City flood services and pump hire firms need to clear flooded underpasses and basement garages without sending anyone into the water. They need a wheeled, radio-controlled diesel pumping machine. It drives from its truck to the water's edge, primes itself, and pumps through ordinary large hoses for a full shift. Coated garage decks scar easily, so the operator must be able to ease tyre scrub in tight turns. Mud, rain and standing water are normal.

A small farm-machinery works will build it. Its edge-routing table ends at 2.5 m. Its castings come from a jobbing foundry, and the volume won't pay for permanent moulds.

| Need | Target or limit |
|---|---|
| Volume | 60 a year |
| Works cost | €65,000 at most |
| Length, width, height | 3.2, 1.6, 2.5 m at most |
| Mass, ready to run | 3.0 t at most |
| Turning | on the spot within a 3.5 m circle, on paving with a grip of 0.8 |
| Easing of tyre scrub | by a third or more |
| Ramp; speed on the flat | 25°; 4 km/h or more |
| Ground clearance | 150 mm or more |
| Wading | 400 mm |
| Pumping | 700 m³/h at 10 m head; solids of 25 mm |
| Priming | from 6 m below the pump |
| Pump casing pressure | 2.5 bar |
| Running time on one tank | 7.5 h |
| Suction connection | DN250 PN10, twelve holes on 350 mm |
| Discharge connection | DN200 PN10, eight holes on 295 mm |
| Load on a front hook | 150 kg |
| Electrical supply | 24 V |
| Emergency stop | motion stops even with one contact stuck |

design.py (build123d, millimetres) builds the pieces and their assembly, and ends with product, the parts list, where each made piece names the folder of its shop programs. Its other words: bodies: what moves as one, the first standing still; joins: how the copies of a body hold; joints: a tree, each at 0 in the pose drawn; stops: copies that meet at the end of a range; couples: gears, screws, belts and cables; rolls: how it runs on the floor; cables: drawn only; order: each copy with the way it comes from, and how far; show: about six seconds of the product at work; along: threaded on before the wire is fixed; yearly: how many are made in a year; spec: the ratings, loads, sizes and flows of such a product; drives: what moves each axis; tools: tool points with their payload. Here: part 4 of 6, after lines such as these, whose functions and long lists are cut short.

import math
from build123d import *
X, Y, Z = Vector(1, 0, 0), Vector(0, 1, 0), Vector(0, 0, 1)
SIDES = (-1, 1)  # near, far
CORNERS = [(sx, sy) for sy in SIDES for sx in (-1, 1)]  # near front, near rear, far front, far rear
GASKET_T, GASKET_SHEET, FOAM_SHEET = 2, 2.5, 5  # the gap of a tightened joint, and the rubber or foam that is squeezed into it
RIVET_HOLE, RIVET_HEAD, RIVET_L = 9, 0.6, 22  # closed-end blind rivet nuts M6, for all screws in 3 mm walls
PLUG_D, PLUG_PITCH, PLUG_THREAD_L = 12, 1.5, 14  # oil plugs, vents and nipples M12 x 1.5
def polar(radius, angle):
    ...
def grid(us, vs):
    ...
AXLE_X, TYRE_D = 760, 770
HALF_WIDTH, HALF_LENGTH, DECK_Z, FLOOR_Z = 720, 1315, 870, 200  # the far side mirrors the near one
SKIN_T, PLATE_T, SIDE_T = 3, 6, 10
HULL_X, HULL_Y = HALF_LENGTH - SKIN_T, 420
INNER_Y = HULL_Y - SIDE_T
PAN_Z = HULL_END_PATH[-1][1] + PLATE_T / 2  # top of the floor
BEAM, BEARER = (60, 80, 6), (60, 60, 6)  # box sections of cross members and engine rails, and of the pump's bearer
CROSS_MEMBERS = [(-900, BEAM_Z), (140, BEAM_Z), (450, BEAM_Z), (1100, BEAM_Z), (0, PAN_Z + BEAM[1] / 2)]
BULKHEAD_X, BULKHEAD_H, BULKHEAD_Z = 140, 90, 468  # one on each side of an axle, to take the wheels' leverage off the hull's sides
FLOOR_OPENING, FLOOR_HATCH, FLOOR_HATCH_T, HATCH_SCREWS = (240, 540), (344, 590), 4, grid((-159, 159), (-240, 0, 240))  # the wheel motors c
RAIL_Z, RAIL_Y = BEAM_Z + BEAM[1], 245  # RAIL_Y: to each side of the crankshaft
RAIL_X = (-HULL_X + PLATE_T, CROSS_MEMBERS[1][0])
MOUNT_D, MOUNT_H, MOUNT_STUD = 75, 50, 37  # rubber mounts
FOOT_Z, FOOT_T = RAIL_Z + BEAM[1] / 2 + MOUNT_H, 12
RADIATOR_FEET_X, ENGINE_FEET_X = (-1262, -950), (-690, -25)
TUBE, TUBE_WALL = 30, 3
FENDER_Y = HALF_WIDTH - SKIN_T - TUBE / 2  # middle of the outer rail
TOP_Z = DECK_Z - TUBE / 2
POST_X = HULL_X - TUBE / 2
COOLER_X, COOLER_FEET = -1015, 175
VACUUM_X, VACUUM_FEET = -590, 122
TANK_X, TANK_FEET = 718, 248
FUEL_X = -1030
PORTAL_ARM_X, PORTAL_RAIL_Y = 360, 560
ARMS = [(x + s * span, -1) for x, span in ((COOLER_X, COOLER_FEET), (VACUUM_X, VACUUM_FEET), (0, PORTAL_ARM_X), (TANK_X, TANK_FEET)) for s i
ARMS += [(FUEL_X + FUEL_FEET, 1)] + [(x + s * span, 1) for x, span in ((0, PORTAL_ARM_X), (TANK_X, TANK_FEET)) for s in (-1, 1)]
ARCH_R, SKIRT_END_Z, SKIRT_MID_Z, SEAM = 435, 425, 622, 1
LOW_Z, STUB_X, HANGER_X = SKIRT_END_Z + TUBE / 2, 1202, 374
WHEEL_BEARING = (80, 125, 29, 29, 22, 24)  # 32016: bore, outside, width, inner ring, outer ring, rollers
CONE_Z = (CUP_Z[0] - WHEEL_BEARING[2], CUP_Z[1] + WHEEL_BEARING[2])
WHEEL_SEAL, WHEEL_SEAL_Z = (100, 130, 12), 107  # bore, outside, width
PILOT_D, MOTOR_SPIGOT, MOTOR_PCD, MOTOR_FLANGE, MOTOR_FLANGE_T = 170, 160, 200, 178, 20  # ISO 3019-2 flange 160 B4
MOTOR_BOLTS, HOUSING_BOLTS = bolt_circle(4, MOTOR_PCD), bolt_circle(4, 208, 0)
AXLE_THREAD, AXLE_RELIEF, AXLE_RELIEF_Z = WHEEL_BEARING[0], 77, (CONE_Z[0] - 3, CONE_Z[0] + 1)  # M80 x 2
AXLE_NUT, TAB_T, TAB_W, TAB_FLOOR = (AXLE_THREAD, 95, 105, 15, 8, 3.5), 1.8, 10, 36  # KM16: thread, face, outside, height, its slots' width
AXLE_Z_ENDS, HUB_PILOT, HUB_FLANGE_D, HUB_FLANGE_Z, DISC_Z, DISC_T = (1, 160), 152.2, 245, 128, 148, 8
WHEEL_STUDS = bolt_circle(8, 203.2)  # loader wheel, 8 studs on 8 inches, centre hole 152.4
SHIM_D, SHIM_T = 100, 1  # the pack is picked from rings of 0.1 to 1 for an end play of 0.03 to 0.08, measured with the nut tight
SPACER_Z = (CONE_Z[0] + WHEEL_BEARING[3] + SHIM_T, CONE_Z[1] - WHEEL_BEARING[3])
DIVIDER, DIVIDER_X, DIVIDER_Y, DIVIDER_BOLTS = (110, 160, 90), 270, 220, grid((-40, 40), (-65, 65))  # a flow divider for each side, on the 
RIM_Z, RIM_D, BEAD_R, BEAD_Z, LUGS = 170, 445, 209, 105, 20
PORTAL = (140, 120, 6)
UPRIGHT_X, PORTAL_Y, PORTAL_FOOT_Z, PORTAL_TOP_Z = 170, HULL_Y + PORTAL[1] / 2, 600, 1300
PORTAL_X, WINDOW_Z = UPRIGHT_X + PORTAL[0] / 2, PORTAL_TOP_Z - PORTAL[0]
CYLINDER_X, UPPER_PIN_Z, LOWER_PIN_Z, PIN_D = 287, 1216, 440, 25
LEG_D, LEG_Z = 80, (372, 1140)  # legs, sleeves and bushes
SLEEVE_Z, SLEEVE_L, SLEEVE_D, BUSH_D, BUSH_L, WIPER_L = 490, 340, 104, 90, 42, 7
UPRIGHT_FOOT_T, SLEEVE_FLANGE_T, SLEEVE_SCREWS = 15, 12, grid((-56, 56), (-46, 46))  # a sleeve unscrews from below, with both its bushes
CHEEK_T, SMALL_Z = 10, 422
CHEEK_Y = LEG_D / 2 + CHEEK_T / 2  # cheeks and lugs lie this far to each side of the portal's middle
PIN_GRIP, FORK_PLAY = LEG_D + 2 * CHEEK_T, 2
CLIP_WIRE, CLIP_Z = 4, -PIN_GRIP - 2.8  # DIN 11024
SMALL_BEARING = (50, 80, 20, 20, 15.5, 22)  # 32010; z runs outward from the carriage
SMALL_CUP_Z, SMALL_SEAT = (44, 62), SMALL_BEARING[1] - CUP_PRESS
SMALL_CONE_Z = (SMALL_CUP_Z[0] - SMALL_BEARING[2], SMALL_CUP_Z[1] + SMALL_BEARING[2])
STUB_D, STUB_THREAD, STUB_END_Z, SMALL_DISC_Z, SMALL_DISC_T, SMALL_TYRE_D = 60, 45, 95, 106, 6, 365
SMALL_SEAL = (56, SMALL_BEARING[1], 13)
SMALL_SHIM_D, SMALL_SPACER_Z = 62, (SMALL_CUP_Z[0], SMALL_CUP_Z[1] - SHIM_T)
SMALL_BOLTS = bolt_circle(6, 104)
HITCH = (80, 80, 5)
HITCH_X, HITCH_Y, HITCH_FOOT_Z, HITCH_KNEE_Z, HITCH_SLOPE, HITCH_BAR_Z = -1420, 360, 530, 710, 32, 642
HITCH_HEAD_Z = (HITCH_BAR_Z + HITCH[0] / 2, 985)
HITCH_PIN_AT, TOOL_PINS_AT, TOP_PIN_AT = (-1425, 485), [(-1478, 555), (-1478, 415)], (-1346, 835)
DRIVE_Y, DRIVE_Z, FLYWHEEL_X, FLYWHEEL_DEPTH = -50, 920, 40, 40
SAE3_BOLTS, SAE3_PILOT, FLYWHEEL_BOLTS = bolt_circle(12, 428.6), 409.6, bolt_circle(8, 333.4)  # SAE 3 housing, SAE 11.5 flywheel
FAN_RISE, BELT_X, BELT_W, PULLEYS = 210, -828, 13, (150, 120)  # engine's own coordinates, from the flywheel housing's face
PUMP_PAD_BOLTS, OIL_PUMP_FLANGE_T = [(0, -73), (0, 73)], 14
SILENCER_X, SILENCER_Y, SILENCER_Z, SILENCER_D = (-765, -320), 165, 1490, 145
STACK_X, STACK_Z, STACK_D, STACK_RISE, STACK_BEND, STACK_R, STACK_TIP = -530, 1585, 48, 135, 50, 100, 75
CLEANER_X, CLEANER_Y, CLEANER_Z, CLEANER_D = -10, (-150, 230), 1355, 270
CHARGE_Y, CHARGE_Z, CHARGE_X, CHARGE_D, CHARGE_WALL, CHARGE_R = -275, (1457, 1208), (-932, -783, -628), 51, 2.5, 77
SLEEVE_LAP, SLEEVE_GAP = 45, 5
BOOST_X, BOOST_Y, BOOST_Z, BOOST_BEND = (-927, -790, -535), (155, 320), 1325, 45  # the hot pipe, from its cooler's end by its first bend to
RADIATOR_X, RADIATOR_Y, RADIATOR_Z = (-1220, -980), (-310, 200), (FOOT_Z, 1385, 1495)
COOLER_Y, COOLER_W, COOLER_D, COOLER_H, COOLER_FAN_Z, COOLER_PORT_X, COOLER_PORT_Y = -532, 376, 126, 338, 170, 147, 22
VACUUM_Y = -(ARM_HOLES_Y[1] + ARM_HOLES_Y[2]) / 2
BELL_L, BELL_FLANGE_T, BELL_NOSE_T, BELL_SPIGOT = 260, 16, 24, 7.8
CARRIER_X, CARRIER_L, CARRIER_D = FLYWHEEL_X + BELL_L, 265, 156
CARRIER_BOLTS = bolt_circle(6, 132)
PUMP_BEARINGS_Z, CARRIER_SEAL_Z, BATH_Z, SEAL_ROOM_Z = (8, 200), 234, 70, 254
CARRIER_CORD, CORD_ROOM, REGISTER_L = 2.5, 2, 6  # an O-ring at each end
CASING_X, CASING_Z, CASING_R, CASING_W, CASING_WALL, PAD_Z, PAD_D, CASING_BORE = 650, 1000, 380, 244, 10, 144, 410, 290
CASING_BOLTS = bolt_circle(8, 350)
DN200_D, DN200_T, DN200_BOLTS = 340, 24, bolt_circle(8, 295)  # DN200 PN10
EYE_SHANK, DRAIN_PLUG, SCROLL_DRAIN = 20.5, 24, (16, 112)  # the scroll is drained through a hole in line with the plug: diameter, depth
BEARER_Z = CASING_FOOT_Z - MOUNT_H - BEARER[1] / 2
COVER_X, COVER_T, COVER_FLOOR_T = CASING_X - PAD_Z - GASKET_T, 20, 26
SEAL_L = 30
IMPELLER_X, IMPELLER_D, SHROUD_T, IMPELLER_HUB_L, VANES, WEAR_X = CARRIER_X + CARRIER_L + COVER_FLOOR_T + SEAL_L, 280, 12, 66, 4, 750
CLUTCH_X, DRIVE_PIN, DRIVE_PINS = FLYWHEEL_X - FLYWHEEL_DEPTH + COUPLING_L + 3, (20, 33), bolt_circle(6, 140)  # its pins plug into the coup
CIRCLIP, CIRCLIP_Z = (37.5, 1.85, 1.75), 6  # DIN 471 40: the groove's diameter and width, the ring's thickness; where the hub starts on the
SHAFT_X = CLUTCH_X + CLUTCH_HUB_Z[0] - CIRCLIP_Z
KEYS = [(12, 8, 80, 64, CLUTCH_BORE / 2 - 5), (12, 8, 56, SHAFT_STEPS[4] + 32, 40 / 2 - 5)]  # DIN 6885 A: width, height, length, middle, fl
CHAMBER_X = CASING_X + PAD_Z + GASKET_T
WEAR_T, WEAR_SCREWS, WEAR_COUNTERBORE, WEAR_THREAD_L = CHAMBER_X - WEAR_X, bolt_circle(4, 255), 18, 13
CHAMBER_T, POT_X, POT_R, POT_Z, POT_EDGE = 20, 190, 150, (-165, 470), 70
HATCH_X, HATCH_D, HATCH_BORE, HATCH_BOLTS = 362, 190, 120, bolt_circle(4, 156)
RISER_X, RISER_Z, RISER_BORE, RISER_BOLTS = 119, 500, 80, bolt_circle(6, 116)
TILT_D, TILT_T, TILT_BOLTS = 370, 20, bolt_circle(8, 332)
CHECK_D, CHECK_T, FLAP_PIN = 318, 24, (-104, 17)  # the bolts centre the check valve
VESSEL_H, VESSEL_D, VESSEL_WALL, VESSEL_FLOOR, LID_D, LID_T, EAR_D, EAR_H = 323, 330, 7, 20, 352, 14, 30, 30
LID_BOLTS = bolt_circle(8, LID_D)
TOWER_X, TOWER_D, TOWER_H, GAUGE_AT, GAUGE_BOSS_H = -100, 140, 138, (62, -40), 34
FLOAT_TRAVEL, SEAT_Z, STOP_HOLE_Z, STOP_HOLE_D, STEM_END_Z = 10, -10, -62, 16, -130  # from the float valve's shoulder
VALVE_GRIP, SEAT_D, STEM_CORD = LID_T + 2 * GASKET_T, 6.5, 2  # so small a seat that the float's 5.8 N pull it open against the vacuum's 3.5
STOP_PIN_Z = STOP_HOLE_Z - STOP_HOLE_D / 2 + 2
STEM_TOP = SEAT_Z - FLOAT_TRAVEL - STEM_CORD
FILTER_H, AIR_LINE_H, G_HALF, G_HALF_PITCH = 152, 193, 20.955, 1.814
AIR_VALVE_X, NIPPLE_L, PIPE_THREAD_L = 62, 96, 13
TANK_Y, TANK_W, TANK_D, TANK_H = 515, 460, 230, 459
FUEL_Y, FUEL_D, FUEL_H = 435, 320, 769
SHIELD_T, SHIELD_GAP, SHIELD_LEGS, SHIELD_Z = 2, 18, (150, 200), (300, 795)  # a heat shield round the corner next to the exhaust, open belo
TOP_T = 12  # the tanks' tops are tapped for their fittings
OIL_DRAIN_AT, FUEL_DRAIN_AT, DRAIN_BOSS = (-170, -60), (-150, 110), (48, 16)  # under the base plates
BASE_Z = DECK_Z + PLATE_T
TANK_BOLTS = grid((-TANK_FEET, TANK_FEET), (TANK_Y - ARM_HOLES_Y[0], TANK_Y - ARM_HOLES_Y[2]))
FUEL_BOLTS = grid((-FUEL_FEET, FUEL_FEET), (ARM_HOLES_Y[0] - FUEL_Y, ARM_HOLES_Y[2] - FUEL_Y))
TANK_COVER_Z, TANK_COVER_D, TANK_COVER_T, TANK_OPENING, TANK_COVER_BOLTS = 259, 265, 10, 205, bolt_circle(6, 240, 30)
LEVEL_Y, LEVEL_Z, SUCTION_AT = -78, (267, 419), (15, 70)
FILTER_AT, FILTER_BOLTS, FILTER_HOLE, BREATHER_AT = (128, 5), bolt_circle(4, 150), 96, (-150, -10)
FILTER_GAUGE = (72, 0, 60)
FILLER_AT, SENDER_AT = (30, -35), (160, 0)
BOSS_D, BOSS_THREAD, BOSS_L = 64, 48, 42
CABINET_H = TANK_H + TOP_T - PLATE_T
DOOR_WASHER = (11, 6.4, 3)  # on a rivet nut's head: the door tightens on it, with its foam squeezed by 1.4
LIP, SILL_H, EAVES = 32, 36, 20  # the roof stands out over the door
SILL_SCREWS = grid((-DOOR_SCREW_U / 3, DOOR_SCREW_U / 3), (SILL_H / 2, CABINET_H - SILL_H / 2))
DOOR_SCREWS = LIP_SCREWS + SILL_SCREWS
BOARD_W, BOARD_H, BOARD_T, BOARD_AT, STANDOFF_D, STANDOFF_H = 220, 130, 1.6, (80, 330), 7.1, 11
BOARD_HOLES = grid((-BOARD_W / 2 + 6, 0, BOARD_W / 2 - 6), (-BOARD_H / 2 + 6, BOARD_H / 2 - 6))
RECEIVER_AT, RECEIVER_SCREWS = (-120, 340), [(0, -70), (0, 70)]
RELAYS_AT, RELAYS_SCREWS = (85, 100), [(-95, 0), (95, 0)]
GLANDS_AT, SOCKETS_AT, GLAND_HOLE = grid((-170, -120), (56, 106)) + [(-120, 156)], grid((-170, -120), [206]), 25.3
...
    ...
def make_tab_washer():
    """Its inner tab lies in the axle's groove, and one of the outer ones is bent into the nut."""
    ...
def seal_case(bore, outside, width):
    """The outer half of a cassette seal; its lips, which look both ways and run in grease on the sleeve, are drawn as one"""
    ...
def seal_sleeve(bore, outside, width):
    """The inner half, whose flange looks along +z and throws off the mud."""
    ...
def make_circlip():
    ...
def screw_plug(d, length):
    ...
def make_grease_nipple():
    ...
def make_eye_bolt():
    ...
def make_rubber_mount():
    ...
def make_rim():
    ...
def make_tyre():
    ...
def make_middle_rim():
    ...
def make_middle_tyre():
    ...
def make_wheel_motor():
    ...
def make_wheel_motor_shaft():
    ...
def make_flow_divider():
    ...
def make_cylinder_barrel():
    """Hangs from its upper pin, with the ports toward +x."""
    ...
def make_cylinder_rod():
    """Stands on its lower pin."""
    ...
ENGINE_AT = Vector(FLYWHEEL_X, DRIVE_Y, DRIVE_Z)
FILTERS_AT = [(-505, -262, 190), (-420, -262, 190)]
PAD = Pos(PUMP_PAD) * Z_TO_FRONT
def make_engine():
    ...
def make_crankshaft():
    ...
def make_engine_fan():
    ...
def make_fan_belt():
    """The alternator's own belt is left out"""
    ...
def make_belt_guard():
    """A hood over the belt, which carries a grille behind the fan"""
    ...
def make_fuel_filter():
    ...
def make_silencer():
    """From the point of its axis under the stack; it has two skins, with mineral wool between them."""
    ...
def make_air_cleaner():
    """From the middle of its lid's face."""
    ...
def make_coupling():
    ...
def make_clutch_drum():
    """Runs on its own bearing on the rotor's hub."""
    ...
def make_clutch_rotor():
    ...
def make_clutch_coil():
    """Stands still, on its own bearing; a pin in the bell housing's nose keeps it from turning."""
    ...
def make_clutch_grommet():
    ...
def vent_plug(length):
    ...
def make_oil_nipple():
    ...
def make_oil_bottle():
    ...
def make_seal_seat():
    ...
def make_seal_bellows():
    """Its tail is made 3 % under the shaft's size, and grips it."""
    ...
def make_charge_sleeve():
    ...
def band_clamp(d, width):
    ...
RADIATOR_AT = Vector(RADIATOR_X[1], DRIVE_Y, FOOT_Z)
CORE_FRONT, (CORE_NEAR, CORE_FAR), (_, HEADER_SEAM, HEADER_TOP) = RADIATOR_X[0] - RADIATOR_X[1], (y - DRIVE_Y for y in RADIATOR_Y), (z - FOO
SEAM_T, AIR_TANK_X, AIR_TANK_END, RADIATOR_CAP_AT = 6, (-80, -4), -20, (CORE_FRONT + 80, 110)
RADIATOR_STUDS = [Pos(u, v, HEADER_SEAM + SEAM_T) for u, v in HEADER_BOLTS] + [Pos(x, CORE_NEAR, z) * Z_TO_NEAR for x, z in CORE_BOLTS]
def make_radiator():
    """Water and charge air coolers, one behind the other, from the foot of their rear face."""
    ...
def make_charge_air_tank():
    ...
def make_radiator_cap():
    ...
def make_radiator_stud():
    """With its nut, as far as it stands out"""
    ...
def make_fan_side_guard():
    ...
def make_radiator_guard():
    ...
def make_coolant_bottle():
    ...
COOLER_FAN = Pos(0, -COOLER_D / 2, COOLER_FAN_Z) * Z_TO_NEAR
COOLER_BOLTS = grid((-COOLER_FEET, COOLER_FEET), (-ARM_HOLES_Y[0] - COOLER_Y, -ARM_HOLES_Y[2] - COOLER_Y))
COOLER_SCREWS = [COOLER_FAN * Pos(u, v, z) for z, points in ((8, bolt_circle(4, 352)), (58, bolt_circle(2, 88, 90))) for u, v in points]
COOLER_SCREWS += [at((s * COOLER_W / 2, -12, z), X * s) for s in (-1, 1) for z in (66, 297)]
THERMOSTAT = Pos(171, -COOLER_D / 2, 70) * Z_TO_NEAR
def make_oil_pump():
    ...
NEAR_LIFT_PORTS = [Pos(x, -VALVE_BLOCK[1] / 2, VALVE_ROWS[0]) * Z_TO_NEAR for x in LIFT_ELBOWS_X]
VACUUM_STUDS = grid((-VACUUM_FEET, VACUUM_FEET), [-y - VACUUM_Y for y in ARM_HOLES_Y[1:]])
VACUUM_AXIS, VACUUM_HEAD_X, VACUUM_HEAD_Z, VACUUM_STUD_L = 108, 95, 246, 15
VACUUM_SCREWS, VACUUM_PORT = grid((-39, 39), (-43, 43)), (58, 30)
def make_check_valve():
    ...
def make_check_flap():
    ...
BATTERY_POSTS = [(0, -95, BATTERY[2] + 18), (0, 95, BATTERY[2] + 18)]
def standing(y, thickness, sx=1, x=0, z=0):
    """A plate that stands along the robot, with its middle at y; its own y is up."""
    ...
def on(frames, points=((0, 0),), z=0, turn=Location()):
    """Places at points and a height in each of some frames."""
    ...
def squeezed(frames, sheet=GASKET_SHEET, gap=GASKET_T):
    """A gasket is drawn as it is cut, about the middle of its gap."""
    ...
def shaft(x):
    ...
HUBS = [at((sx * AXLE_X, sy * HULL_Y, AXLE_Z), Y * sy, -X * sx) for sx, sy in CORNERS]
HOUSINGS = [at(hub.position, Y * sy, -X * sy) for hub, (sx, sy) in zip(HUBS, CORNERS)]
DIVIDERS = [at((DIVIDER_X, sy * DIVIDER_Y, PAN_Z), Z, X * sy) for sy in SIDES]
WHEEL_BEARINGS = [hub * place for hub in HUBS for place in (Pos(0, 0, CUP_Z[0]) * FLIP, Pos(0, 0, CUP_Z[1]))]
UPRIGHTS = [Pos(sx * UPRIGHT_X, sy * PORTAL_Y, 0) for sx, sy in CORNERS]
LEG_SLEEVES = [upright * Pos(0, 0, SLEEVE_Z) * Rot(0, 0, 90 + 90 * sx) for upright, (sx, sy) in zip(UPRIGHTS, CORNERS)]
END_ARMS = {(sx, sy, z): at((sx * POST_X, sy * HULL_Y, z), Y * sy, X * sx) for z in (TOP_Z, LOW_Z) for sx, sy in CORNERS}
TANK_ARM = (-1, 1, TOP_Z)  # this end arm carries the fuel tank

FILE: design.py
FENDER_TUBES = {
    "Fender rail": [at((-HULL_X, sy * FENDER_Y, TOP_Z), X, Y * sy) for sy in SIDES],
    "End arm": [place for corner, place in END_ARMS.items() if corner != TANK_ARM],
    "Tank arm": [END_ARMS[TANK_ARM]],
    "Corner post": [at((sx * POST_X, sy * FENDER_Y, SKIRT_END_Z), Z, Y * sy) for sx, sy in CORNERS],
    "Skirt stub": [at((sx * STUB_X, sy * FENDER_Y, LOW_Z), X * sx, Y * sy) for sx, sy in CORNERS],
    "Skirt hanger": [at((sx * HANGER_X, sy * FENDER_Y, SKIRT_MID_Z + 5), Z, Y * sy) for sx, sy in CORNERS],
}
SKIRT_RIVETS = [(f"{piece}-{k}", place * at(point, X)) for piece, places in FENDER_TUBES.items() for k, place in enumerate(places, 1)
                for point, inward, *_ in TUBES[piece.lower().replace(" ", "_")][2] if inward == -X]
SKIRT_Y, PANEL_X = HALF_WIDTH - SKIN_T / 2 + RIVET_HEAD, HULL_X + SKIN_T / 2 + RIVET_HEAD  # the sheets lie on the rivet nuts' heads
FLOOR_HATCHES = [Pos(x, 0, PAN_Z - PLATE_T) * FLIP for x in (-AXLE_X, AXLE_X)]
STUBS = [at((0, sy * (PORTAL_Y + CHEEK_Y + CHEEK_T / 2), SMALL_Z), Y * sy, Z) for sy in SIDES]
SMALL_BEARINGS = [stub * place for stub in STUBS for place in (Pos(0, 0, SMALL_CUP_Z[0]) * FLIP, Pos(0, 0, SMALL_CUP_Z[1]))]
LIFT_PINS = [at((sx * CYLINDER_X, sy * (PORTAL_Y + PIN_GRIP / 2), z), Y * sy, -X * sy) for z in (LOWER_PIN_Z, UPPER_PIN_Z) for sx, sy in CORNERS]
HITCH_PINS = [at((x, sy * (HITCH_Y + PIN_GRIP / 2), z), Y * sy, -Z * sy) for x, z in (HITCH_PIN_AT, *TOOL_PINS_AT) for sy in SIDES] + [at((TOP_PIN_AT[0], -PIN_GRIP / 2, TOP_PIN_AT[1]), -Y, X)]
RAFTER_RUN, RAFTER_RISE = polar(1, HITCH_SLOPE)
MOUNTS = [Pos(x, DRIVE_Y + s * RAIL_Y, FOOT_Z - MOUNT_H) for s in SIDES for x in RADIATOR_FEET_X + ENGINE_FEET_X]
SLEEVES = [Pos(x, CHARGE_Y, z) * Z_TO_X for x, z in ((CHARGE_X[2] - SLEEVE_LAP, CHARGE_Z[1]), (CHARGE_X[0] - SLEEVE_GAP - SLEEVE_LAP, CHARGE_Z[0]))]
SLEEVES += [Pos(x, y, BOOST_Z) * Z_TO_X for x, y in ((BOOST_X[2] - SLEEVE_LAP, BOOST_Y[1]), (BOOST_X[0] - SLEEVE_GAP - SLEEVE_LAP, BOOST_Y[0]))]
ENGINE, CASING, CHAMBER = Pos(ENGINE_AT), shaft(CASING_X), Pos(CHAMBER_X, DRIVE_Y, DRIVE_Z)
FAN = Pos(0, 0, FAN_RISE) * shaft(FLYWHEEL_X)
BEND = CASING * NECK * Pos(0, 0, GASKET_T)
CHECK = BEND * TILT * Pos(0, 0, GASKET_T)
VESSEL = CHAMBER * RISER * Pos(0, 0, GASKET_T)
LID = VESSEL * Pos(0, 0, VESSEL_H + GASKET_T)
FLOAT_VALVE = LID * Pos(TOWER_X, 0, TOWER_H - LID_T - GASKET_T)
AIR_VALVE = FLOAT_VALVE * Pos(AIR_VALVE_X, 0, VALVE_GRIP + AIR_LINE_H)
NIPPLE = AIR_VALVE * Pos(30 - PIPE_THREAD_L, 0, 0)
SEPARATOR = NIPPLE * Pos(NIPPLE_L - PIPE_THREAD_L + 32, 0, 0)
OIL_TANK, FUEL_TANK, CABINET = Pos(TANK_X, -TANK_Y, BASE_Z), Pos(FUEL_X, FUEL_Y, BASE_Z), Pos(TANK_X, TANK_Y, BASE_Z) * Rot(0, 0, 180)
OIL_TOP, FUEL_TOP, CABINET_TOP = OIL_TANK * Pos(0, 0, TANK_H + TOP_T), FUEL_TANK * Pos(0, 0, FUEL_H + TOP_T), CABINET * Pos(0, 0, CABINET_H + PLATE_T)
TANK_DRAINS = on(OIL_TANK, [OIL_DRAIN_AT], -PLATE_T, FLIP) + on(FUEL_TANK, [FUEL_DRAIN_AT], -PLATE_T, FLIP) + on(CABINET, [OIL_DRAIN_AT], -PLATE_T, FLIP)

TANK_MOUTH = OIL_TANK * OUTER_WALL * Pos(0, TANK_COVER_Z, 0)
COOLER, VACUUM, VALVE_BANK = Pos(COOLER_X, COOLER_Y, DECK_Z), Pos(VACUUM_X, VACUUM_Y, DECK_Z), Pos(VALVE_X, VALVE_Y, SHELF_Z)
ELBOWS = [COOLER * Pos(s * COOLER_PORT_X, COOLER_PORT_Y, COOLER_H) * Rot(0, 0, turn) for s, turn in ((-1, -16), (1, 8))]
DECK_BOLTS = on([OIL_TANK, CABINET], TANK_BOLTS) + on(FUEL_TANK, FUEL_BOLTS) + on(COOLER, COOLER_BOLTS, PLATE_T)
TRAY = Pos(*TRAY_AT, TRAY_Z + SHELF_T)
SHELF_BOLTS = on(Pos(0, -HULL_Y, 0) * Z_TO_NEAR, SHELF_SCREWS)
BATTERIES = on(TRAY, grid([s * (BATTERY[0] + BATTERY_GAP) / 2 for s in (-1, 1)], [0]))
DOOR_GAP = RIVET_HEAD + DOOR_WASHER[2]
BOARD = CABINET * BACK_WALL * Pos(*BOARD_AT, STANDOFF_H)
RECEIVER, RELAYS = (CABINET * BACK_WALL * Pos(*place, RIVET_HEAD) for place in (RECEIVER_AT, RELAYS_AT))
STOP, ISOLATOR = CABINET * END_WALL * Pos(*STOP_AT, 0), CABINET * END_WALL * Pos(*ISOLATOR_AT, RIVET_HEAD)
GLANDS = on(CABINET * BACK_WALL, GLANDS_AT, -SKIN_T, FLIP) + on(CABINET_TOP, [PANEL_GLAND_AT])
SOCKETS, VENTS = (on(CABINET * BACK_WALL, points, -SKIN_T, FLIP) for points in (SOCKETS_AT, [VENT_AT]))
ANTENNA = CABINET_TOP * Pos(*ANTENNA_AT, 0)
PANEL = CABINET_TOP * Pos(*PANEL_AT, 0)
HANDSET = Pos(*HANDSET_AT, FUEL_TOP.position.Z)

PLACES = {
    # welded frame
    "Hull floor": [Pos(0, 0, PAN_Z - PLATE_T)],
    "Hull side": [standing(sy * (HULL_Y - SIDE_T / 2), SIDE_T) for sy in SIDES],
    "Hull end": [standing(0, 2 * INNER_Y, sx) for sx in (-1, 1)],
    "Axle bulkhead": [Pos(sx * AXLE_X + s * BULKHEAD_X - SIDE_T / 2, 0, 0) * Z_TO_X for sx in (-1, 1) for s in (-1, 1)],
    "Floor hatch": FLOOR_HATCHES,
    "Hatch screw": on(FLOOR_HATCHES, HATCH_SCREWS, FLOOR_HATCH_T),
    "Cross member": [at((x, INNER_Y, z), -Y, X) for x, z in CROSS_MEMBERS],
    "Pump bearer": [at((CASING_X, INNER_Y, BEARER_Z), -Y, X)],
    "Engine rail": [at((RAIL_X[0], DRIVE_Y + s * RAIL_Y, RAIL_Z), X, Y) for s in SIDES],
    "Battery tray": [standing(TRAY_AT[1], BATTERY[1], 1, TRAY_AT[0], TRAY_Z)],
    "Portal upright": on(UPRIGHTS, z=PORTAL_FOOT_Z),
    "Portal beam": [at((-PORTAL_X, sy * PORTAL_Y, WINDOW_Z + PORTAL[0] / 2), X, Z) for sy in SIDES],
    "Beam cap": [at((sx * PORTAL_X, sy * PORTAL_Y, WINDOW_Z + PORTAL[0] / 2), X * sx, Z) for sx, sy in CORNERS],
    "Cylinder lug": [standing(sy * PORTAL_Y + s * CHEEK_Y, CHEEK_T, sx, sx * CYLINDER_X, UPPER_PIN_Z) for sx, sy in CORNERS for s in (-1, 1)],
    "Upright foot": on(UPRIGHTS, z=PORTAL_FOOT_Z - UPRIGHT_FOOT_T),
    "Sleeve flange": on(UPRIGHTS, z=PORTAL_FOOT_Z - UPRIGHT_FOOT_T - SLEEVE_FLANGE_T),
    "Sleeve screw": on(UPRIGHTS, SLEEVE_SCREWS, PORTAL_FOOT_Z - UPRIGHT_FOOT_T - SLEEVE_FLANGE_T, FLIP),
    "Guide sleeve": LEG_SLEEVES,
    "Grease nipple": [sleeve * GREASE_POINT for sleeve in LEG_SLEEVES],
    "Guide bush": [upright * Pos(0, 0, SLEEVE_Z + z) for z in (WIPER_L, SLEEVE_L - BUSH_L) for upright in UPRIGHTS],
    "Leg wiper": on(UPRIGHTS, z=SLEEVE_Z + WIPER_L, turn=FLIP),
    "Fender arm": [at((x, sy * HULL_Y, TOP_Z), Y * sy, -X * sy) for x, sy in ARMS],
    "Portal rail": [at((TUBE / 2 - PORTAL_ARM_X, sy * PORTAL_RAIL_Y, TOP_Z), X, Y) for sy in SIDES],
    **FENDER_TUBES,
    "Rivet nut": [place for tube, place in SKIRT_RIVETS] + [place for wall, points in CABINET_RIVETS for place in on(CABINET * wall, points)] + on(CABINET * OUTER_WALL, SILL_SCREWS),
    "Hitch bracket": [standing(sy * HITCH_Y + s * (HITCH[0] - CHEEK_T - FORK_PLAY) / 2, CHEEK_T, 1, *HITCH_PIN_AT) for sy in SIDES for s in (-1, 1)],
    "Hitch ear": [standing(s * y, CHEEK_T, sx, *TOP_PIN_AT) for sx, y in ((1, (PIN_GRIP - CHEEK_T) / 2), (-1, 25)) for s in SIDES],
    "Hitch stay": [standing(s * (PIN_GRIP - CHEEK_T) / 2, CHEEK_T) for s in SIDES],
    # hitch
    "Hitch bar": [at((HITCH_X, HITCH[0] / 2 - HITCH_Y, HITCH_BAR_Z), Y, X)],
    "Hitch leg": [at((HITCH_X, sy * HITCH_Y, HITCH_FOOT_Z), Z, -Y * sy) for sy in SIDES],
    "Hitch rafter": [at((HITCH_X, sy * HITCH_Y, HITCH_KNEE_Z), (0, -sy * RAFTER_RUN, RAFTER_RISE), (0, -sy * RAFTER_RISE, -RAFTER_RUN)) for sy in SIDES],
    "Hitch head": [Pos(HITCH_X, 0, HITCH_HEAD_Z[0])],
    "Hitch cap": [Pos(HITCH_X, 0, HITCH_HEAD_Z[1])],
    "Hitch hook": [standing(0, 20, 1, HITCH_X, HITCH_HEAD_Z[1] + CHEEK_T)],
    "Hitch cheek": [standing(sy * HITCH_Y + s * (PIN_GRIP - CHEEK_T) / 2, CHEEK_T) for sy in SIDES for s in (-1, 1)],
    # main wheels
    "Wheel housing": HOUSINGS,
    "Hub oil plug": on([housing * port for housing in HOUSINGS for port in HUB_PORTS], z=-0.5),
    "Housing bolt": on(HUBS, HOUSING_BOLTS, -SIDE_T, FLIP),
    "Wheel bearing cup": WHEEL_BEARINGS,
    "Wheel bearing cone": WHEEL_BEARINGS,
    "Wheel seal": on(HUBS, z=WHEEL_SEAL_Z),
    "Wheel seal sleeve": on(HUBS, z=WHEEL_SEAL_Z),
    "Axle": HUBS,
    "Bearing spacer": HUBS,
    "Shim pack": on(HUBS, z=SPACER_Z[0] - SHIM_T),
    "Tab washer": on(HUBS, z=CONE_Z[0], turn=FLIP),
    "Axle nut": on(HUBS, z=CONE_Z[0] - TAB_T, turn=FLIP),
    "Wheel stud": on(HUBS, WHEEL_STUDS, HUB_FLANGE_Z, FLIP),
    "Wheel motor": HUBS,
    "Wheel motor shaft": HUBS,
    "Motor O-ring": on(HUBS, z=-5),
    "Motor bolt": on(HUBS, MOTOR_BOLTS, -SIDE_T - MOTOR_FLANGE_T, FLIP),
    "Flow divider": DIVIDERS,
    "Divider bolt": on(DIVIDERS, DIVIDER_BOLTS, -PLATE_T, FLIP),
    "Rim": on(HUBS, z=RIM_Z),
    "Tyre": on(HUBS, z=RIM_Z),
    "Wheel nut": on(HUBS, WHEEL_STUDS, DISC_Z + DISC_T),
    # lifts and middle wheels
    "Carriage cheek": [standing(sy * (PORTAL_Y + s * CHEEK_Y), CHEEK_T, 1, 0, SMALL_Z) for sy in SIDES for s in (-1, 1)],
    "Lift leg": on(UPRIGHTS, z=LEG_Z[0]),
    "Stub axle": STUBS,
    "Cylinder barrel": [at((sx * CYLINDER_X, sy * PORTAL_Y, UPPER_PIN_Z), Z, X * sx) for sx, sy in CORNERS],
    "Cylinder rod": [Pos(sx * CYLINDER_X, sy * PORTAL_Y, LOWER_PIN_Z) for sx, sy in CORNERS],
    "Clevis pin": LIFT_PINS + HITCH_PINS,
    "Spring clip": on(LIFT_PINS + HITCH_PINS, z=CLIP_Z),
    "Middle hub": STUBS,
    "Middle bearing cup": SMALL_BEARINGS,
    "Middle bearing cone": SMALL_BEARINGS,
    "Middle spacer": STUBS,
    "Middle shim pack": on(STUBS, z=SMALL_SPACER_Z[1]),
    "Middle seal": on(STUBS, z=SMALL_CONE_Z[0] - 0.5, turn=FLIP),
    "Middle seal sleeve": on(STUBS, z=SMALL_CONE_Z[0] - 0.5, turn=FLIP),
    "Middle oil plug": on([stub * SMALL_HUB_PORT for stub in STUBS], z=-0.5),
    "Lock nut": on(STUBS, z=SMALL_CONE_Z[1]),
    "Hub plug": on(STUBS, z=SMALL_DISC_Z - 8),
    "Middle rim": STUBS,
    "Middle tyre": STUBS,
    "Middle wheel bolt": on(STUBS, SMALL_BOLTS, SMALL_DISC_Z + SMALL_DISC_T),
    # skirts
    "Skirt end": [standing(sy * SKIRT_Y, SKIN_T, sx) for sx, sy in CORNERS],
    "Skirt middle": [standing(sy * SKIRT_Y, SKIN_T) for sy in SIDES],
    "Fender panel": [at((sx * PANEL_X - sy * SKIN_T / 2, 0, 0), X * sy, Y * sy) for sx, sy in CORNERS],
    "Skirt screw": on([place for tube, place in SKIRT_RIVETS], z=RIVET_HEAD + SKIN_T),
    "Sign plate": [Pos(-PANEL_X - SKIN_T / 2, -570, 645) * Z_TO_FRONT],
    # power unit
    "Rubber mount": MOUNTS + [CASING * foot for foot in CASING_FEET],
    "Foot nut": on(MOUNTS, z=MOUNT_H + FOOT_T),
    "Mount nut": on(MOUNTS, z=-BEAM[2], turn=FLIP) + on([CASING * foot for foot in CASING_FEET], z=MOUNT_H + BEARER[2]),
    "Engine": [ENGINE],
    "Crankshaft": [shaft(FLYWHEEL_X)],
    "Engine fan": [FAN],
    "Fan belt": [shaft(FLYWHEEL_X)],
    "Belt guard": [shaft(FLYWHEEL_X)],
    "Fuel filter": [ENGINE * Pos(place) for place in FILTERS_AT],
    "Silencer": [Pos(STACK_X, SILENCER_Y, SILENCER_Z)],
    "Air cleaner": [Pos(CLEANER_X, CLEANER_Y[0], CLEANER_Z)],
    "Exhaust stack": [Pos(STACK_X, SILENCER_Y, STACK_Z) * Z_TO_X],
    "Stack clamp": [Pos(STACK_X, SILENCER_Y, STACK_Z - 20)],
    "Charge pipe": [Pos(CHARGE_X[0], CHARGE_Y, CHARGE_Z[0]) * Z_TO_NEAR],
    "Boost pipe": [Pos(BOOST_X[0], BOOST_Y[0], BOOST_Z)],
    "Charge sleeve": SLEEVES,
    "Sleeve clamp": [sleeve * Pos(0, 0, z) for sleeve in SLEEVES for z in (10, 2 * SLEEVE_LAP + SLEEVE_GAP - 22)],
    "Radiator": [Pos(RADIATOR_AT)],
    "Charge air tank": [Pos(RADIATOR_AT)],
    "Radiator cap": on(Pos(RADIATOR_AT), [RADIATOR_CAP_AT], HEADER_TOP + 14),
    "Radiator stud": [Pos(RADIATOR_AT) * place for place in RADIATOR_STUDS],
    "Fan side guard": [Pos(RADIATOR_X[1], RADIATOR_Y[0] + 2, FOOT_Z) * Z_TO_NEAR],
    "Radiator guard": [Pos(RADIATOR_X[0], sum(RADIATOR_Y) / 2, (FOOT_Z + RADIATOR_Z[1]) / 2) * Z_TO_FRONT],
    "Coolant bottle": [Pos(RADIATOR_X[0] + 90, RADIATOR_Y[0], 1157)],
    "Oil pump": [ENGINE * PAD],
    "Oil pump bolt": on(ENGINE * PAD, PUMP_PAD_BOLTS, OIL_PUMP_FLANGE_T),
    # water pump
    "Coupling": [shaft(FLYWHEEL_X - FLYWHEEL_DEPTH)],
    "Coupling bolt": on(shaft(FLYWHEEL_X - FLYWHEEL_DEPTH), FLYWHEEL_BOLTS, 10),
    "Clutch drum": [shaft(CLUTCH_X)],
    "Clutch rotor": [shaft(CLUTCH_X)],
    "Clutch coil": [shaft(CLUTCH_X)],
    "Clutch circlip": [shaft(SHAFT_X + CIRCLIP_Z - CIRCLIP[2])],
    "Clutch grommet": [shaft(FLYWHEEL_X) * GROMMET],
    "Bell housing": [shaft(FLYWHEEL_X)],
    "Bell bolt": on(shaft(FLYWHEEL_X), SAE3_BOLTS, BELL_FLANGE_T),
    "Bearing carrier": [shaft(CARRIER_X)],
    "Carrier bolt": on(shaft(CARRIER_X), CARRIER_BOLTS, -BELL_NOSE_T, FLIP),
    "Wet bolt": on(shaft(CARRIER_X), CARRIER_BOLTS, CARRIER_L + COVER_FLOOR_T + 1),
    "Wet bolt ring": on(shaft(CARRIER_X), CARRIER_BOLTS, CARRIER_L + COVER_FLOOR_T),
    "Bell O-ring": [shaft(CARRIER_X + CORD_ROOM / 2)],
    "Cover O-ring": [shaft(CARRIER_X + CARRIER_L + REGISTER_L - CORD_ROOM / 2)],
    "Screw plug": on([shaft(CARRIER_X) * port for port in OIL_PORTS], z=-0.5),
    "Bath vent": [shaft(CARRIER_X) * BATH_VENT],
    "Oil nipple": [shaft(CARRIER_X) * SEAL_FEED],
    "Oil bottle": [shaft(CARRIER_X) * OIL_BOTTLE],
    "Drain plug": [CASING * DRAIN, *on(TANK_DRAINS, z=DRAIN_BOSS[1])],
    "Ball bearing outer": [shaft(CARRIER_X + z) for z in PUMP_BEARINGS_Z],
    "Ball bearing inner": [shaft(CARRIER_X + z) for z in PUMP_BEARINGS_Z],
    "Pump oil seal": [shaft(CARRIER_X - 2), shaft(CARRIER_X + CARRIER_SEAL_Z + 8) * FLIP],
    "Pump shaft": [shaft(SHAFT_X)],
    "Coupling key": [shaft(SHAFT_X) * at((KEYS[0][4], 0, KEYS[0][3]), X, Z)],
    "Impeller key": [shaft(SHAFT_X) * at((KEYS[1][4], 0, KEYS[1][3]), X, Z)],
    "Casing cover": [shaft(COVER_X)],
    "Cover bolt": on(shaft(COVER_X), CASING_BOLTS, -COVER_T, FLIP),
    "Seal seat": [shaft(IMPELLER_X - SEAL_L)],
    "Seal bellows": [shaft(IMPELLER_X - SEAL_L)],
    "Impeller": [shaft(IMPELLER_X)],
    "Impeller washer": [shaft(IMPELLER_X + IMPELLER_HUB_L)],
    "Impeller bolt": [shaft(IMPELLER_X + IMPELLER_HUB_L + 8)],
    "Casing gasket": squeezed([shaft(COVER_X), shaft(CASING_X + PAD_Z)]),
    "Pump casing": [CASING],
    "Eye bolt": [CASING * EYE],
    "Casing stud": on(CASING, CASING_BOLTS, PAD_Z + 38),
    "Casing nut": on(shaft(CHAMBER_X), CASING_BOLTS, CHAMBER_T),
    "Wear plate": [shaft(WEAR_X)],
    "Wear plate screw": on(shaft(WEAR_X), WEAR_SCREWS, WEAR_COUNTERBORE, FLIP),
    "Suction chamber": [CHAMBER],
    "Inspection gasket": squeezed(CHAMBER * HATCH),
    "Inspection cover": on(CHAMBER * HATCH, z=GASKET_T),
    "Inspection bolt": on(CHAMBER * HATCH, HATCH_BOLTS, GASKET_T + SIDE_T),
    "Discharge gasket": squeezed(CASING * NECK),
    "Discharge bend": [BEND, CHECK * Pos(0, 0, CHECK_T + GASKET_T) * FLIP * TILT.inverse()],
    "Discharge bolt": on(BEND, DN200_BOLTS, DN200_T),
    "Check gasket": squeezed([BEND * TILT, CHECK * Pos(0, 0, CHECK_T)]),
    "Check valve": [CHECK],
    "Check flap": [CHECK],
    "Check valve bolt": on(CHECK, TILT_BOLTS, CHECK_T + GASKET_T + TILT_T),
    "Check valve nut": on(CHECK, TILT_BOLTS, -GASKET_T - TILT_T, FLIP),
    # primer
    "Riser gasket": squeezed(CHAMBER * RISER),
    "Priming vessel": [VESSEL],
    "Vessel plug": [VESSEL * VESSEL_PORT],
    "Vessel bolt": on(VESSEL, RISER_BOLTS, VESSEL_FLOOR),
    "Lid gasket": squeezed(on(VESSEL, z=VESSEL_H)),
    "Vessel lid": [LID],
    "Lid bolt": on(LID, LID_BOLTS, LID_T + 4),
    "Float valve body": [FLOAT_VALVE],
    "Float stem": [FLOAT_VALVE],
    "Stem O-ring": on(FLOAT_VALVE, z=STEM_TOP + STEM_CORD / 2),
    "Stop pin": [FLOAT_VALVE * Pos(0, 17, STOP_PIN_Z) * Z_TO_NEAR],
    "Float": on(FLOAT_VALVE, z=STEM_END_Z),
    "Sealing washer": squeezed([FLOAT_VALVE, FLOAT_VALVE * Pos(0, 0, GASKET_T + LID_T), OIL_TOP * Pos(*BREATHER_AT, 0)]),
    "Vacuum filter": on(FLOAT_VALVE, z=VALVE_GRIP),
    "Air valve": [AIR_VALVE],
    "Air valve lever": [AIR_VALVE],
    "Air nipple": [NIPPLE * Z_TO_X],
    "Water separator": [SEPARATOR],
    "Gauge ring": on(LID, [GAUGE_AT], GAUGE_BOSS_H),
    "Vacuum gauge": on(LID, [GAUGE_AT], GAUGE_BOSS_H + 1.5),
    "Vacuum pump": [VACUUM],
    "Vacuum motor": [VACUUM],
    "Vacuum fan cover": [VACUUM * at((s * 142, 0, VACUUM_AXIS), X * s) for s in (-1, 1)],
    "Vacuum head": on(VACUUM, grid((-VACUUM_HEAD_X, VACUUM_HEAD_X), [0]), VACUUM_HEAD_Z),
    "Vacuum link": on(VACUUM, grid([42 - VACUUM_HEAD_X], (-22, 22)), VACUUM_HEAD_Z + 29, Z_TO_X),
    "Vacuum screw head": on(on(VACUUM, grid((-VACUUM_HEAD_X, VACUUM_HEAD_X), [0])), VACUUM_SCREWS, VACUUM_HEAD_Z + 16),
    "Vacuum port": on(VACUUM, grid((-VACUUM_HEAD_X, VACUUM_HEAD_X), [-VACUUM_PORT[0]]), VACUUM_HEAD_Z + VACUUM_PORT[1], Z_TO_NEAR),
    # tanks and hydraulics
    "Tank base": on([OIL_TANK, CABINET], z=-PLATE_T),
    "Oil tank shell": [OIL_TANK],
    "Oil tank back": [OIL_TANK * Pos(0, TANK_D / 2, 0) * Z_TO_NEAR],
    "Oil tank top": on(OIL_TANK, z=TANK_H),
    "Cover ring": on(TANK_MOUTH, z=-SKIN_T - SIDE_T),
    "Tank gasket": squeezed(TANK_MOUTH),
    "Tank cover": on(TANK_MOUTH, z=GASKET_T),
    "Tank bolt ring": on(TANK_MOUTH, TANK_COVER_BOLTS, GASKET_T + TANK_COVER_T),
    "Tank cover bolt": on(TANK_MOUTH, TANK_COVER_BOLTS, GASKET_T + TANK_COVER_T + 1),
    "Drain boss": TANK_DRAINS,
    "Tank boss": on(OIL_TANK * END_WALL, [SUCTION_HOLE]) + on(FUEL_TOP, [FILLER_AT]),
    "Strainer ring": on(OIL_TANK * END_WALL, [SUCTION_HOLE], BOSS_L),
    "Suction strainer": on(OIL_TANK * END_WALL, [SUCTION_HOLE], 2),
    "Level washer": squeezed(on(OIL_TANK * END_WALL, LEVEL_SCREWS)),
    "Level gauge": on(OIL_TANK * END_WALL, [(-LEVEL_Y, sum(LEVEL_Z) / 2)], GASKET_T),
    "Banjo screw": on(OIL_TANK * END_WALL, LEVEL_SCREWS, GASKET_T + 20),
    "Banjo nut": on(OIL_TANK * END_WALL, LEVEL_SCREWS, -SKIN_T, FLIP),
    "Filter gasket": squeezed(on(OIL_TOP, [FILTER_AT])),
    "Return filter": on(OIL_TOP, [FILTER_AT], GASKET_T),
    "Filter cap": on(OIL_TOP, [FILTER_AT], GASKET_T),
    "Filter gauge": on(OIL_TOP, [FILTER_AT], GASKET_T, Pos(FILTER_GAUGE)),
    "Filter bolt": on(OIL_TOP, moved(FILTER_BOLTS, FILTER_AT), GASKET_T + 14),
    "Breather": on(OIL_TOP, [BREATHER_AT], GASKET_T),
    "Fuel tank base": on(FUEL_TANK, z=-PLATE_T),
    "Fuel tank shell": [FUEL_TANK],
    "Fuel tank back": [FUEL_TANK * Pos(0, FUEL_D / 2, 0) * Z_TO_NEAR],
    "Fuel tank top": on(FUEL_TANK, z=FUEL_H),
    "Heat shield": on(FUEL_TANK, z=SHIELD_Z[0]),
    "Fuel cap": on(FUEL_TOP, [FILLER_AT]),
    "Sender washer": squeezed(on(FUEL_TOP, [SENDER_AT])),
    "Fuel sender": on(FUEL_TOP, [SENDER_AT], GASKET_T),
    "Oil cooler": [COOLER],
    "Cooler fan guard": [COOLER * COOLER_FAN],
    "Cooler fan": [COOLER * COOLER_FAN],
    "Cooler screw head": [COOLER * place for place in COOLER_SCREWS],
    "Cooler thermostat": [COOLER * THERMOSTAT],
    "Hose elbow": ELBOWS,
    "Deck bolt": DECK_BOLTS,
    "Deck nut": on(DECK_BOLTS, z=-PLATE_T - TUBE_WALL, turn=FLIP) + on(VACUUM, VACUUM_STUDS, -TUBE_WALL, FLIP),
    "Valve shelf": [Pos(VALVE_X - SHELF_W / 2, -INNER_Y, SHELF_Z) * Z_TO_X],
    "Shelf bolt": SHELF_BOLTS,
    "Shelf nut": on(SHELF_BOLTS, z=-SIDE_T - SHELF_T, turn=FLIP),
    "Valve bank": [VALVE_BANK],
    "Valve bolt": on(VALVE_BANK, VALVE_BOLTS, -SHELF_T, FLIP),
    "Lift elbow": [VALVE_BANK * port for port in NEAR_LIFT_PORTS],
    # electrics
    "Battery": BATTERIES,
    "Battery clamp": [TRAY * Pos(-CLAMP_W / 2, 0, BATTERY[2]) * Z_TO_X],
    "Battery rod": on(TRAY, CLAMP_BOLTS, (BATTERY[2] + BATTERY_ROD_L) / 2),
    "Battery nut": on(TRAY, CLAMP_BOLTS, -SHELF_T, FLIP) + on(TRAY, CLAMP_BOLTS, BATTERY[2] + SHELF_T),
    "Battery fuse": [BATTERIES[0] * Pos(BATTERY_POSTS[1])],
    "Cabinet shell": [CABINET],
    "Cabinet top": on(CABINET, z=CABINET_H),
    "Cabinet sill": on(CABINET * OUTER_WALL, grid([0], (0, CABINET_H - SILL_H)), -SKIN_T),
    "Door gasket": squeezed(CABINET * OUTER_WALL, FOAM_SHEET, DOOR_GAP),
    "Door washer": on(CABINET * OUTER_WALL, DOOR_SCREWS, RIVET_HEAD),
    "Cabinet door": on(CABINET * OUTER_WALL, z=DOOR_GAP),
    "Door screw": on(CABINET * OUTER_WALL, DOOR_SCREWS, DOOR_GAP + SKIN_T),

    "Standoff": on(BOARD, BOARD_HOLES, -STANDOFF_H),
    "Driver board": [BOARD],
    "Tilt sensor": on(BOARD, z=BOARD_T),
    "Board screw": on(BOARD, BOARD_HOLES, BOARD_T),
    "Radio receiver": [RECEIVER],
    "Relay box": [RELAYS],
    "Isolator": [ISOLATOR],
    "Isolator knob": [ISOLATOR],
    "Engine panel": [PANEL],
    "Box screw": on(RECEIVER, RECEIVER_SCREWS, 4) + on(RELAYS, RELAYS_SCREWS, 4) + on(ISOLATOR, ISOLATOR_SCREWS, 4),
    "Panel screw": on(PANEL, PANEL_FEET, 4),
    "Stop body": [STOP],
    "Stop head": [STOP],
    "Stop contacts": [STOP],
    "Gland": GLANDS,
    "Gland nut": on(GLANDS[:-1] + SOCKETS, z=-SKIN_T, turn=FLIP) + on(GLANDS[-1:], z=-PLATE_T, turn=FLIP),
    "Loom socket": SOCKETS,
    "Loom plug": SOCKETS,
    "Cabinet vent": VENTS,
    "Antenna": [ANTENNA],
    "Bulkhead nut": on(VENTS, z=-SKIN_T, turn=FLIP) + on(ANTENNA, z=-PLATE_T, turn=FLIP),
    "Handset": [HANDSET],
    "Handset belt": [HANDSET],
    "Handset screen": [HANDSET],
}


def copies(piece, shape):
    return [place * shape for place in PLACES[piece]]


if __name__ == "__main__":
    assembly = Compound(children=[
        *copies("Hull floor", make_hull_floor()),  # Hull floor
        *copies("Hull side", make_hull_side()),  # Hull side
        *copies("Hull end", make_hull_end()),  # Hull end
        *copies("Axle bulkhead", make_axle_bulkhead()),  # Axle bulkhead
        *copies("Floor hatch", make_floor_hatch()),  # Floor hatch
        *copies("Hatch screw", button_screw(10)),  # Hatch screw
        *copies("Cross member", make_cross_member()),  # Cross member
        *copies("Pump bearer", make_pump_bearer()),  # Pump bearer
        *copies("Engine rail", make_engine_rail()),  # Engine rail
        *copies("Battery tray", make_battery_tray()),  # Battery tray
        *copies("Portal upright", make_portal_upright()),  # Portal upright
        *copies("Portal beam", make_portal_beam()),  # Portal beam
        *copies("Beam cap", make_beam_cap()),  # Beam cap
        *copies("Cylinder lug", make_cylinder_lug()),  # Cylinder lug
        *copies("Upright foot", make_upright_foot()),  # Upright foot
        *copies("Sleeve flange", make_sleeve_flange()),  # Sleeve flange
        *copies("Sleeve screw", socket_screw(12, 30, [(0, 0), (18, 0), (18, 12, 1.2), (0, 12)])),  # Sleeve screw
        *copies("Guide sleeve", make_guide_sleeve()),  # Guide sleeve
        *copies("Grease nipple", make_grease_nipple()),  # Grease nipple
        *copies("Guide bush", make_guide_bush()),  # Guide bush
        *copies("Leg wiper", lip_seal(LEG_D, BUSH_D, WIPER_L)),  # Leg wiper
        *copies("Fender arm", make_fender_arm()),  # Fender arm
        *copies("Portal rail", make_portal_rail()),  # Portal rail
        *copies("Fender rail", make_fender_rail()),  # Fender rail
        *copies("End arm", make_end_arm()),  # End arm
        *copies("Tank arm", make_tank_arm()),  # Tank arm
        *copies("Corner post", make_corner_post()),  # Corner post
        *copies("Skirt stub", make_skirt_stub()),  # Skirt stub
        *copies("Skirt hanger", make_skirt_hanger()),  # Skirt hanger
        *copies("Rivet nut", make_rivet_nut()),  # Rivet nut
        *copies("Hitch bracket", make_hitch_bracket()),  # Hitch bracket
        *copies("Hitch ear", make_hitch_ear()),  # Hitch ear
        *copies("Hitch stay", make_hitch_stay()),  # Hitch stay
        *copies("Hitch bar", make_hitch_bar()),  # Hitch bar
        *copies("Hitch leg", make_hitch_leg()),  # Hitch leg
        *copies("Hitch rafter", make_hitch_rafter()),  # Hitch rafter
        *copies("Hitch head", make_hitch_head()),  # Hitch head
        *copies("Hitch cap", make_hitch_cap()),  # Hitch cap
        *copies("Hitch hook", make_hitch_hook()),  # Hitch hook
        *copies("Hitch cheek", make_hitch_cheek()),  # Hitch cheek
        *copies("Wheel housing", make_wheel_housing()),  # Wheel housing
        *copies("Hub oil plug", screw_plug(PLUG_D, 10)),  # Hub oil plug
        *copies("Housing bolt", hexagon_bolt(12, 30)),  # Housing bolt
        *copies("Wheel bearing cup", taper_cup(WHEEL_BEARING)),  # Wheel bearing cup
        *copies("Wheel bearing cone", taper_cone(WHEEL_BEARING)),  # Wheel bearing cone
        *copies("Wheel seal", seal_case(*WHEEL_SEAL)),  # Wheel seal
        *copies("Wheel seal sleeve", seal_sleeve(*WHEEL_SEAL)),  # Wheel seal sleeve
        *copies("Axle", make_axle()),  # Axle
        *copies("Bearing spacer", make_bearing_spacer()),  # Bearing spacer
        *copies("Shim pack", disc(SHIM_D, AXLE_THREAD + 0.2, SHIM_T)),  # Shim pack
        *copies("Tab washer", make_tab_washer()),  # Tab washer
        *copies("Axle nut", slotted_nut(*AXLE_NUT)),  # Axle nut
        *copies("Wheel stud", hexagon_bolt(16, 50)),  # Wheel stud
        *copies("Wheel motor", make_wheel_motor()),  # Wheel motor
        *copies("Wheel motor shaft", make_wheel_motor_shaft()),  # Wheel motor shaft
        *copies("Motor O-ring", o_ring(155, 3)),  # Motor O-ring
        *copies("Motor bolt", hexagon_bolt(16, 50)),  # Motor bolt
        *copies("Flow divider", make_flow_divider()),  # Flow divider
        *copies("Divider bolt", hexagon_bolt(8, 20)),  # Divider bolt
        *copies("Rim", make_rim()),  # Rim
        *copies("Tyre", make_tyre()),  # Tyre
        *copies("Wheel nut", hexagon_nut(16)),  # Wheel nut
        *copies("Carriage cheek", make_carriage_cheek()),  # Carriage cheek
        *copies("Lift leg", make_lift_leg()),  # Lift leg
        *copies("Stub axle", make_stub_axle()),  # Stub axle
        *copies("Cylinder barrel", make_cylinder_barrel()),  # Cylinder barrel
        *copies("Cylinder rod", make_cylinder_rod()),  # Cylinder rod
        *copies("Clevis pin", make_clevis_pin()),  # Clevis pin
        *copies("Spring clip", make_spring_clip()),  # Spring clip
        *copies("Middle hub", make_middle_hub()),  # Middle hub
        *copies("Middle bearing cup", taper_cup(SMALL_BEARING)),  # Middle bearing cup
        *copies("Middle bearing cone", taper_cone(SMALL_BEARING)),  # Middle bearing cone
        *copies("Middle spacer", make_middle_spacer()),  # Middle spacer
        *copies("Middle shim pack", disc(SMALL_SHIM_D, SMALL_BEARING[0] + 0.1, SHIM_T)),  # Middle shim pack
        *copies("Middle seal", seal_case(*SMALL_SEAL)),  # Middle seal
        *copies("Middle seal sleeve", seal_sleeve(*SMALL_SEAL)),  # Middle seal sleeve
        *copies("Middle oil plug", screw_plug(PLUG_D, 10)),  # Middle oil plug
        *copies("Lock nut", slotted_nut(STUB_THREAD, 56, 65, 10, 6, 2.5)),  # Lock nut
        *copies("Hub plug", make_hub_plug()),  # Hub plug
        *copies("Middle rim", make_middle_rim()),  # Middle rim
        *copies("Middle tyre", make_middle_tyre()),  # Middle tyre
        *copies("Middle wheel bolt", hexagon_bolt(12, 25)),  # Middle wheel bolt
        *copies("Skirt end", make_skirt_end()),  # Skirt end
        *copies("Skirt middle", make_skirt_middle()),  # Skirt middle
        *copies("Fender panel", make_fender_panel()),  # Fender panel
        *copies("Skirt screw", button_screw(20)),  # Skirt screw
        *copies("Sign plate", make_sign_plate()),  # Sign plate
        *copies("Rubber mount", make_rubber_mount()),  # Rubber mount
        *copies("Foot nut", self_locking_nut(12)),  # Foot nut
        *copies("Mount nut", self_locking_nut(12)),  # Mount nut
        *copies("Engine", make_engine()),  # Engine
        *copies("Crankshaft", make_crankshaft()),  # Crankshaft
        *copies("Engine fan", make_engine_fan()),  # Engine fan
        *copies("Fan belt", make_fan_belt()),  # Fan belt
        *copies("Belt guard", make_belt_guard()),  # Belt guard
        *copies("Fuel filter", make_fuel_filter()),  # Fuel filter
        *copies("Silencer", make_silencer()),  # Silencer
        *copies("Air cleaner", make_air_cleaner()),  # Air cleaner
        *copies("Exhaust stack", make_exhaust_stack()),  # Exhaust stack
        *copies("Stack clamp", band_clamp(STACK_D, 40)),  # Stack clamp
        *copies("Charge pipe", make_charge_pipe()),  # Charge pipe
        *copies("Boost pipe", make_boost_pipe()),  # Boost pipe
        *copies("Charge sleeve", make_charge_sleeve()),  # Charge sleeve
        *copies("Sleeve clamp", band_clamp(64, 12)),  # Sleeve clamp
        *copies("Radiator", make_radiator()),  # Radiator
        *copies("Charge air tank", make_charge_air_tank()),  # Charge air tank
        *copies("Radiator cap", make_radiator_cap()),  # Radiator cap
        *copies("Radiator stud", make_radiator_stud()),  # Radiator stud
        *copies("Fan side guard", make_fan_side_guard()),  # Fan side guard
        *copies("Radiator guard", make_radiator_guard()),  # Radiator guard
        *copies("Coolant bottle", make_coolant_bottle()),  # Coolant bottle
        *copies("Oil pump", make_oil_pump()),  # Oil pump
        *copies("Oil pump bolt", hexagon_bolt(12, 35)),  # Oil pump bolt
        *copies("Coupling", make_coupling()),  # Coupling
        *copies("Coupling bolt", hexagon_bolt(10, 30)),  # Coupling bolt
        *copies("Clutch drum", make_clutch_drum()),  # Clutch drum
        *copies("Clutch rotor", make_clutch_rotor()),  # Clutch rotor
        *copies("Clutch coil", make_clutch_coil()),  # Clutch coil
        *copies("Clutch circlip", make_circlip()),  # Clutch circlip
        *copies("Clutch grommet", make_clutch_grommet()),  # Clutch grommet
        *copies("Bell housing", make_bell_housing()),  # Bell housing
        *copies("Bell bolt", hexagon_bolt(10, 35)),  # Bell bolt
        *copies("Bearing carrier", make_bearing_carrier()),  # Bearing carrier
        *copies("Carrier bolt", hexagon_bolt(10, 40)),  # Carrier bolt
        *copies("Wet bolt", hexagon_bolt(10, 40)),  # Wet bolt
        *copies("Wet bolt ring", disc(14, 10.2, 1)),  # Wet bolt ring
        *copies("Bell O-ring", o_ring(111, CARRIER_CORD)),  # Bell O-ring
        *copies("Cover O-ring", o_ring(94, CARRIER_CORD)),  # Cover O-ring
        *copies("Screw plug", screw_plug(PLUG_D, 10)),  # Screw plug
        *copies("Bath vent", vent_plug(10)),  # Bath vent
        *copies("Oil nipple", make_oil_nipple()),  # Oil nipple
        *copies("Oil bottle", make_oil_bottle()),  # Oil bottle
        *copies("Drain plug", screw_plug(DRAIN_PLUG, 12)),  # Drain plug
        *copies("Ball bearing outer", make_ball_bearing_outer()),  # Ball bearing outer
        *copies("Ball bearing inner", make_ball_bearing_inner()),  # Ball bearing inner
        *copies("Pump oil seal", lip_seal(50, 72, 8)),  # Pump oil seal
        *copies("Pump shaft", make_pump_shaft()),  # Pump shaft
        *copies("Coupling key", parallel_key(*KEYS[0][:3])),  # Coupling key
        *copies("Impeller key", parallel_key(*KEYS[1][:3])),  # Impeller key
        *copies("Casing cover", make_casing_cover()),  # Casing cover
        *copies("Cover bolt", hexagon_bolt(12, 35)),  # Cover bolt
        *copies("Seal seat", make_seal_seat()),  # Seal seat
        *copies("Seal bellows", make_seal_bellows()),  # Seal bellows
        *copies("Impeller", make_impeller()),  # Impeller
        *copies("Impeller washer", make_impeller_washer()),  # Impeller washer
        *copies("Impeller bolt", hexagon_bolt(16, 40)),  # Impeller bolt
        *copies("Casing gasket", make_casing_gasket()),  # Casing gasket
        *copies("Pump casing", make_pump_casing()),  # Pump casing
        *copies("Eye bolt", make_eye_bolt()),  # Eye bolt
        *copies("Casing stud", pin(12, -55)),  # Casing stud
        *copies("Casing nut", self_locking_nut(12)),  # Casing nut
        *copies("Wear plate", make_wear_plate()),  # Wear plate
        *copies("Wear plate screw", socket_screw(8, 40, [(0, 0), (13, 0), (13, 8, 0.8), (0, 8)])),  # Wear plate screw
        *copies("Suction chamber", make_suction_chamber()),  # Suction chamber
        *copies("Inspection gasket", make_inspection_gasket()),  # Inspection gasket
        *copies("Inspection cover", make_inspection_cover()),  # Inspection cover
        *copies("Inspection bolt", hexagon_bolt(10, 25)),  # Inspection bolt
        *copies("Discharge gasket", make_discharge_gasket()),  # Discharge gasket
        *copies("Discharge bend", make_discharge_bend()),  # Discharge bend
        *copies("Discharge bolt", hexagon_bolt(20, 50)),  # Discharge bolt
        *copies("Check gasket", make_check_gasket()),  # Check gasket
        *copies("Check valve", make_check_valve()),  # Check valve
        *copies("Check flap", make_check_flap()),  # Check flap
        *copies("Check valve bolt", hexagon_bolt(12, 85)),  # Check valve bolt
        *copies("Check valve nut", self_locking_nut(12)),  # Check valve nut
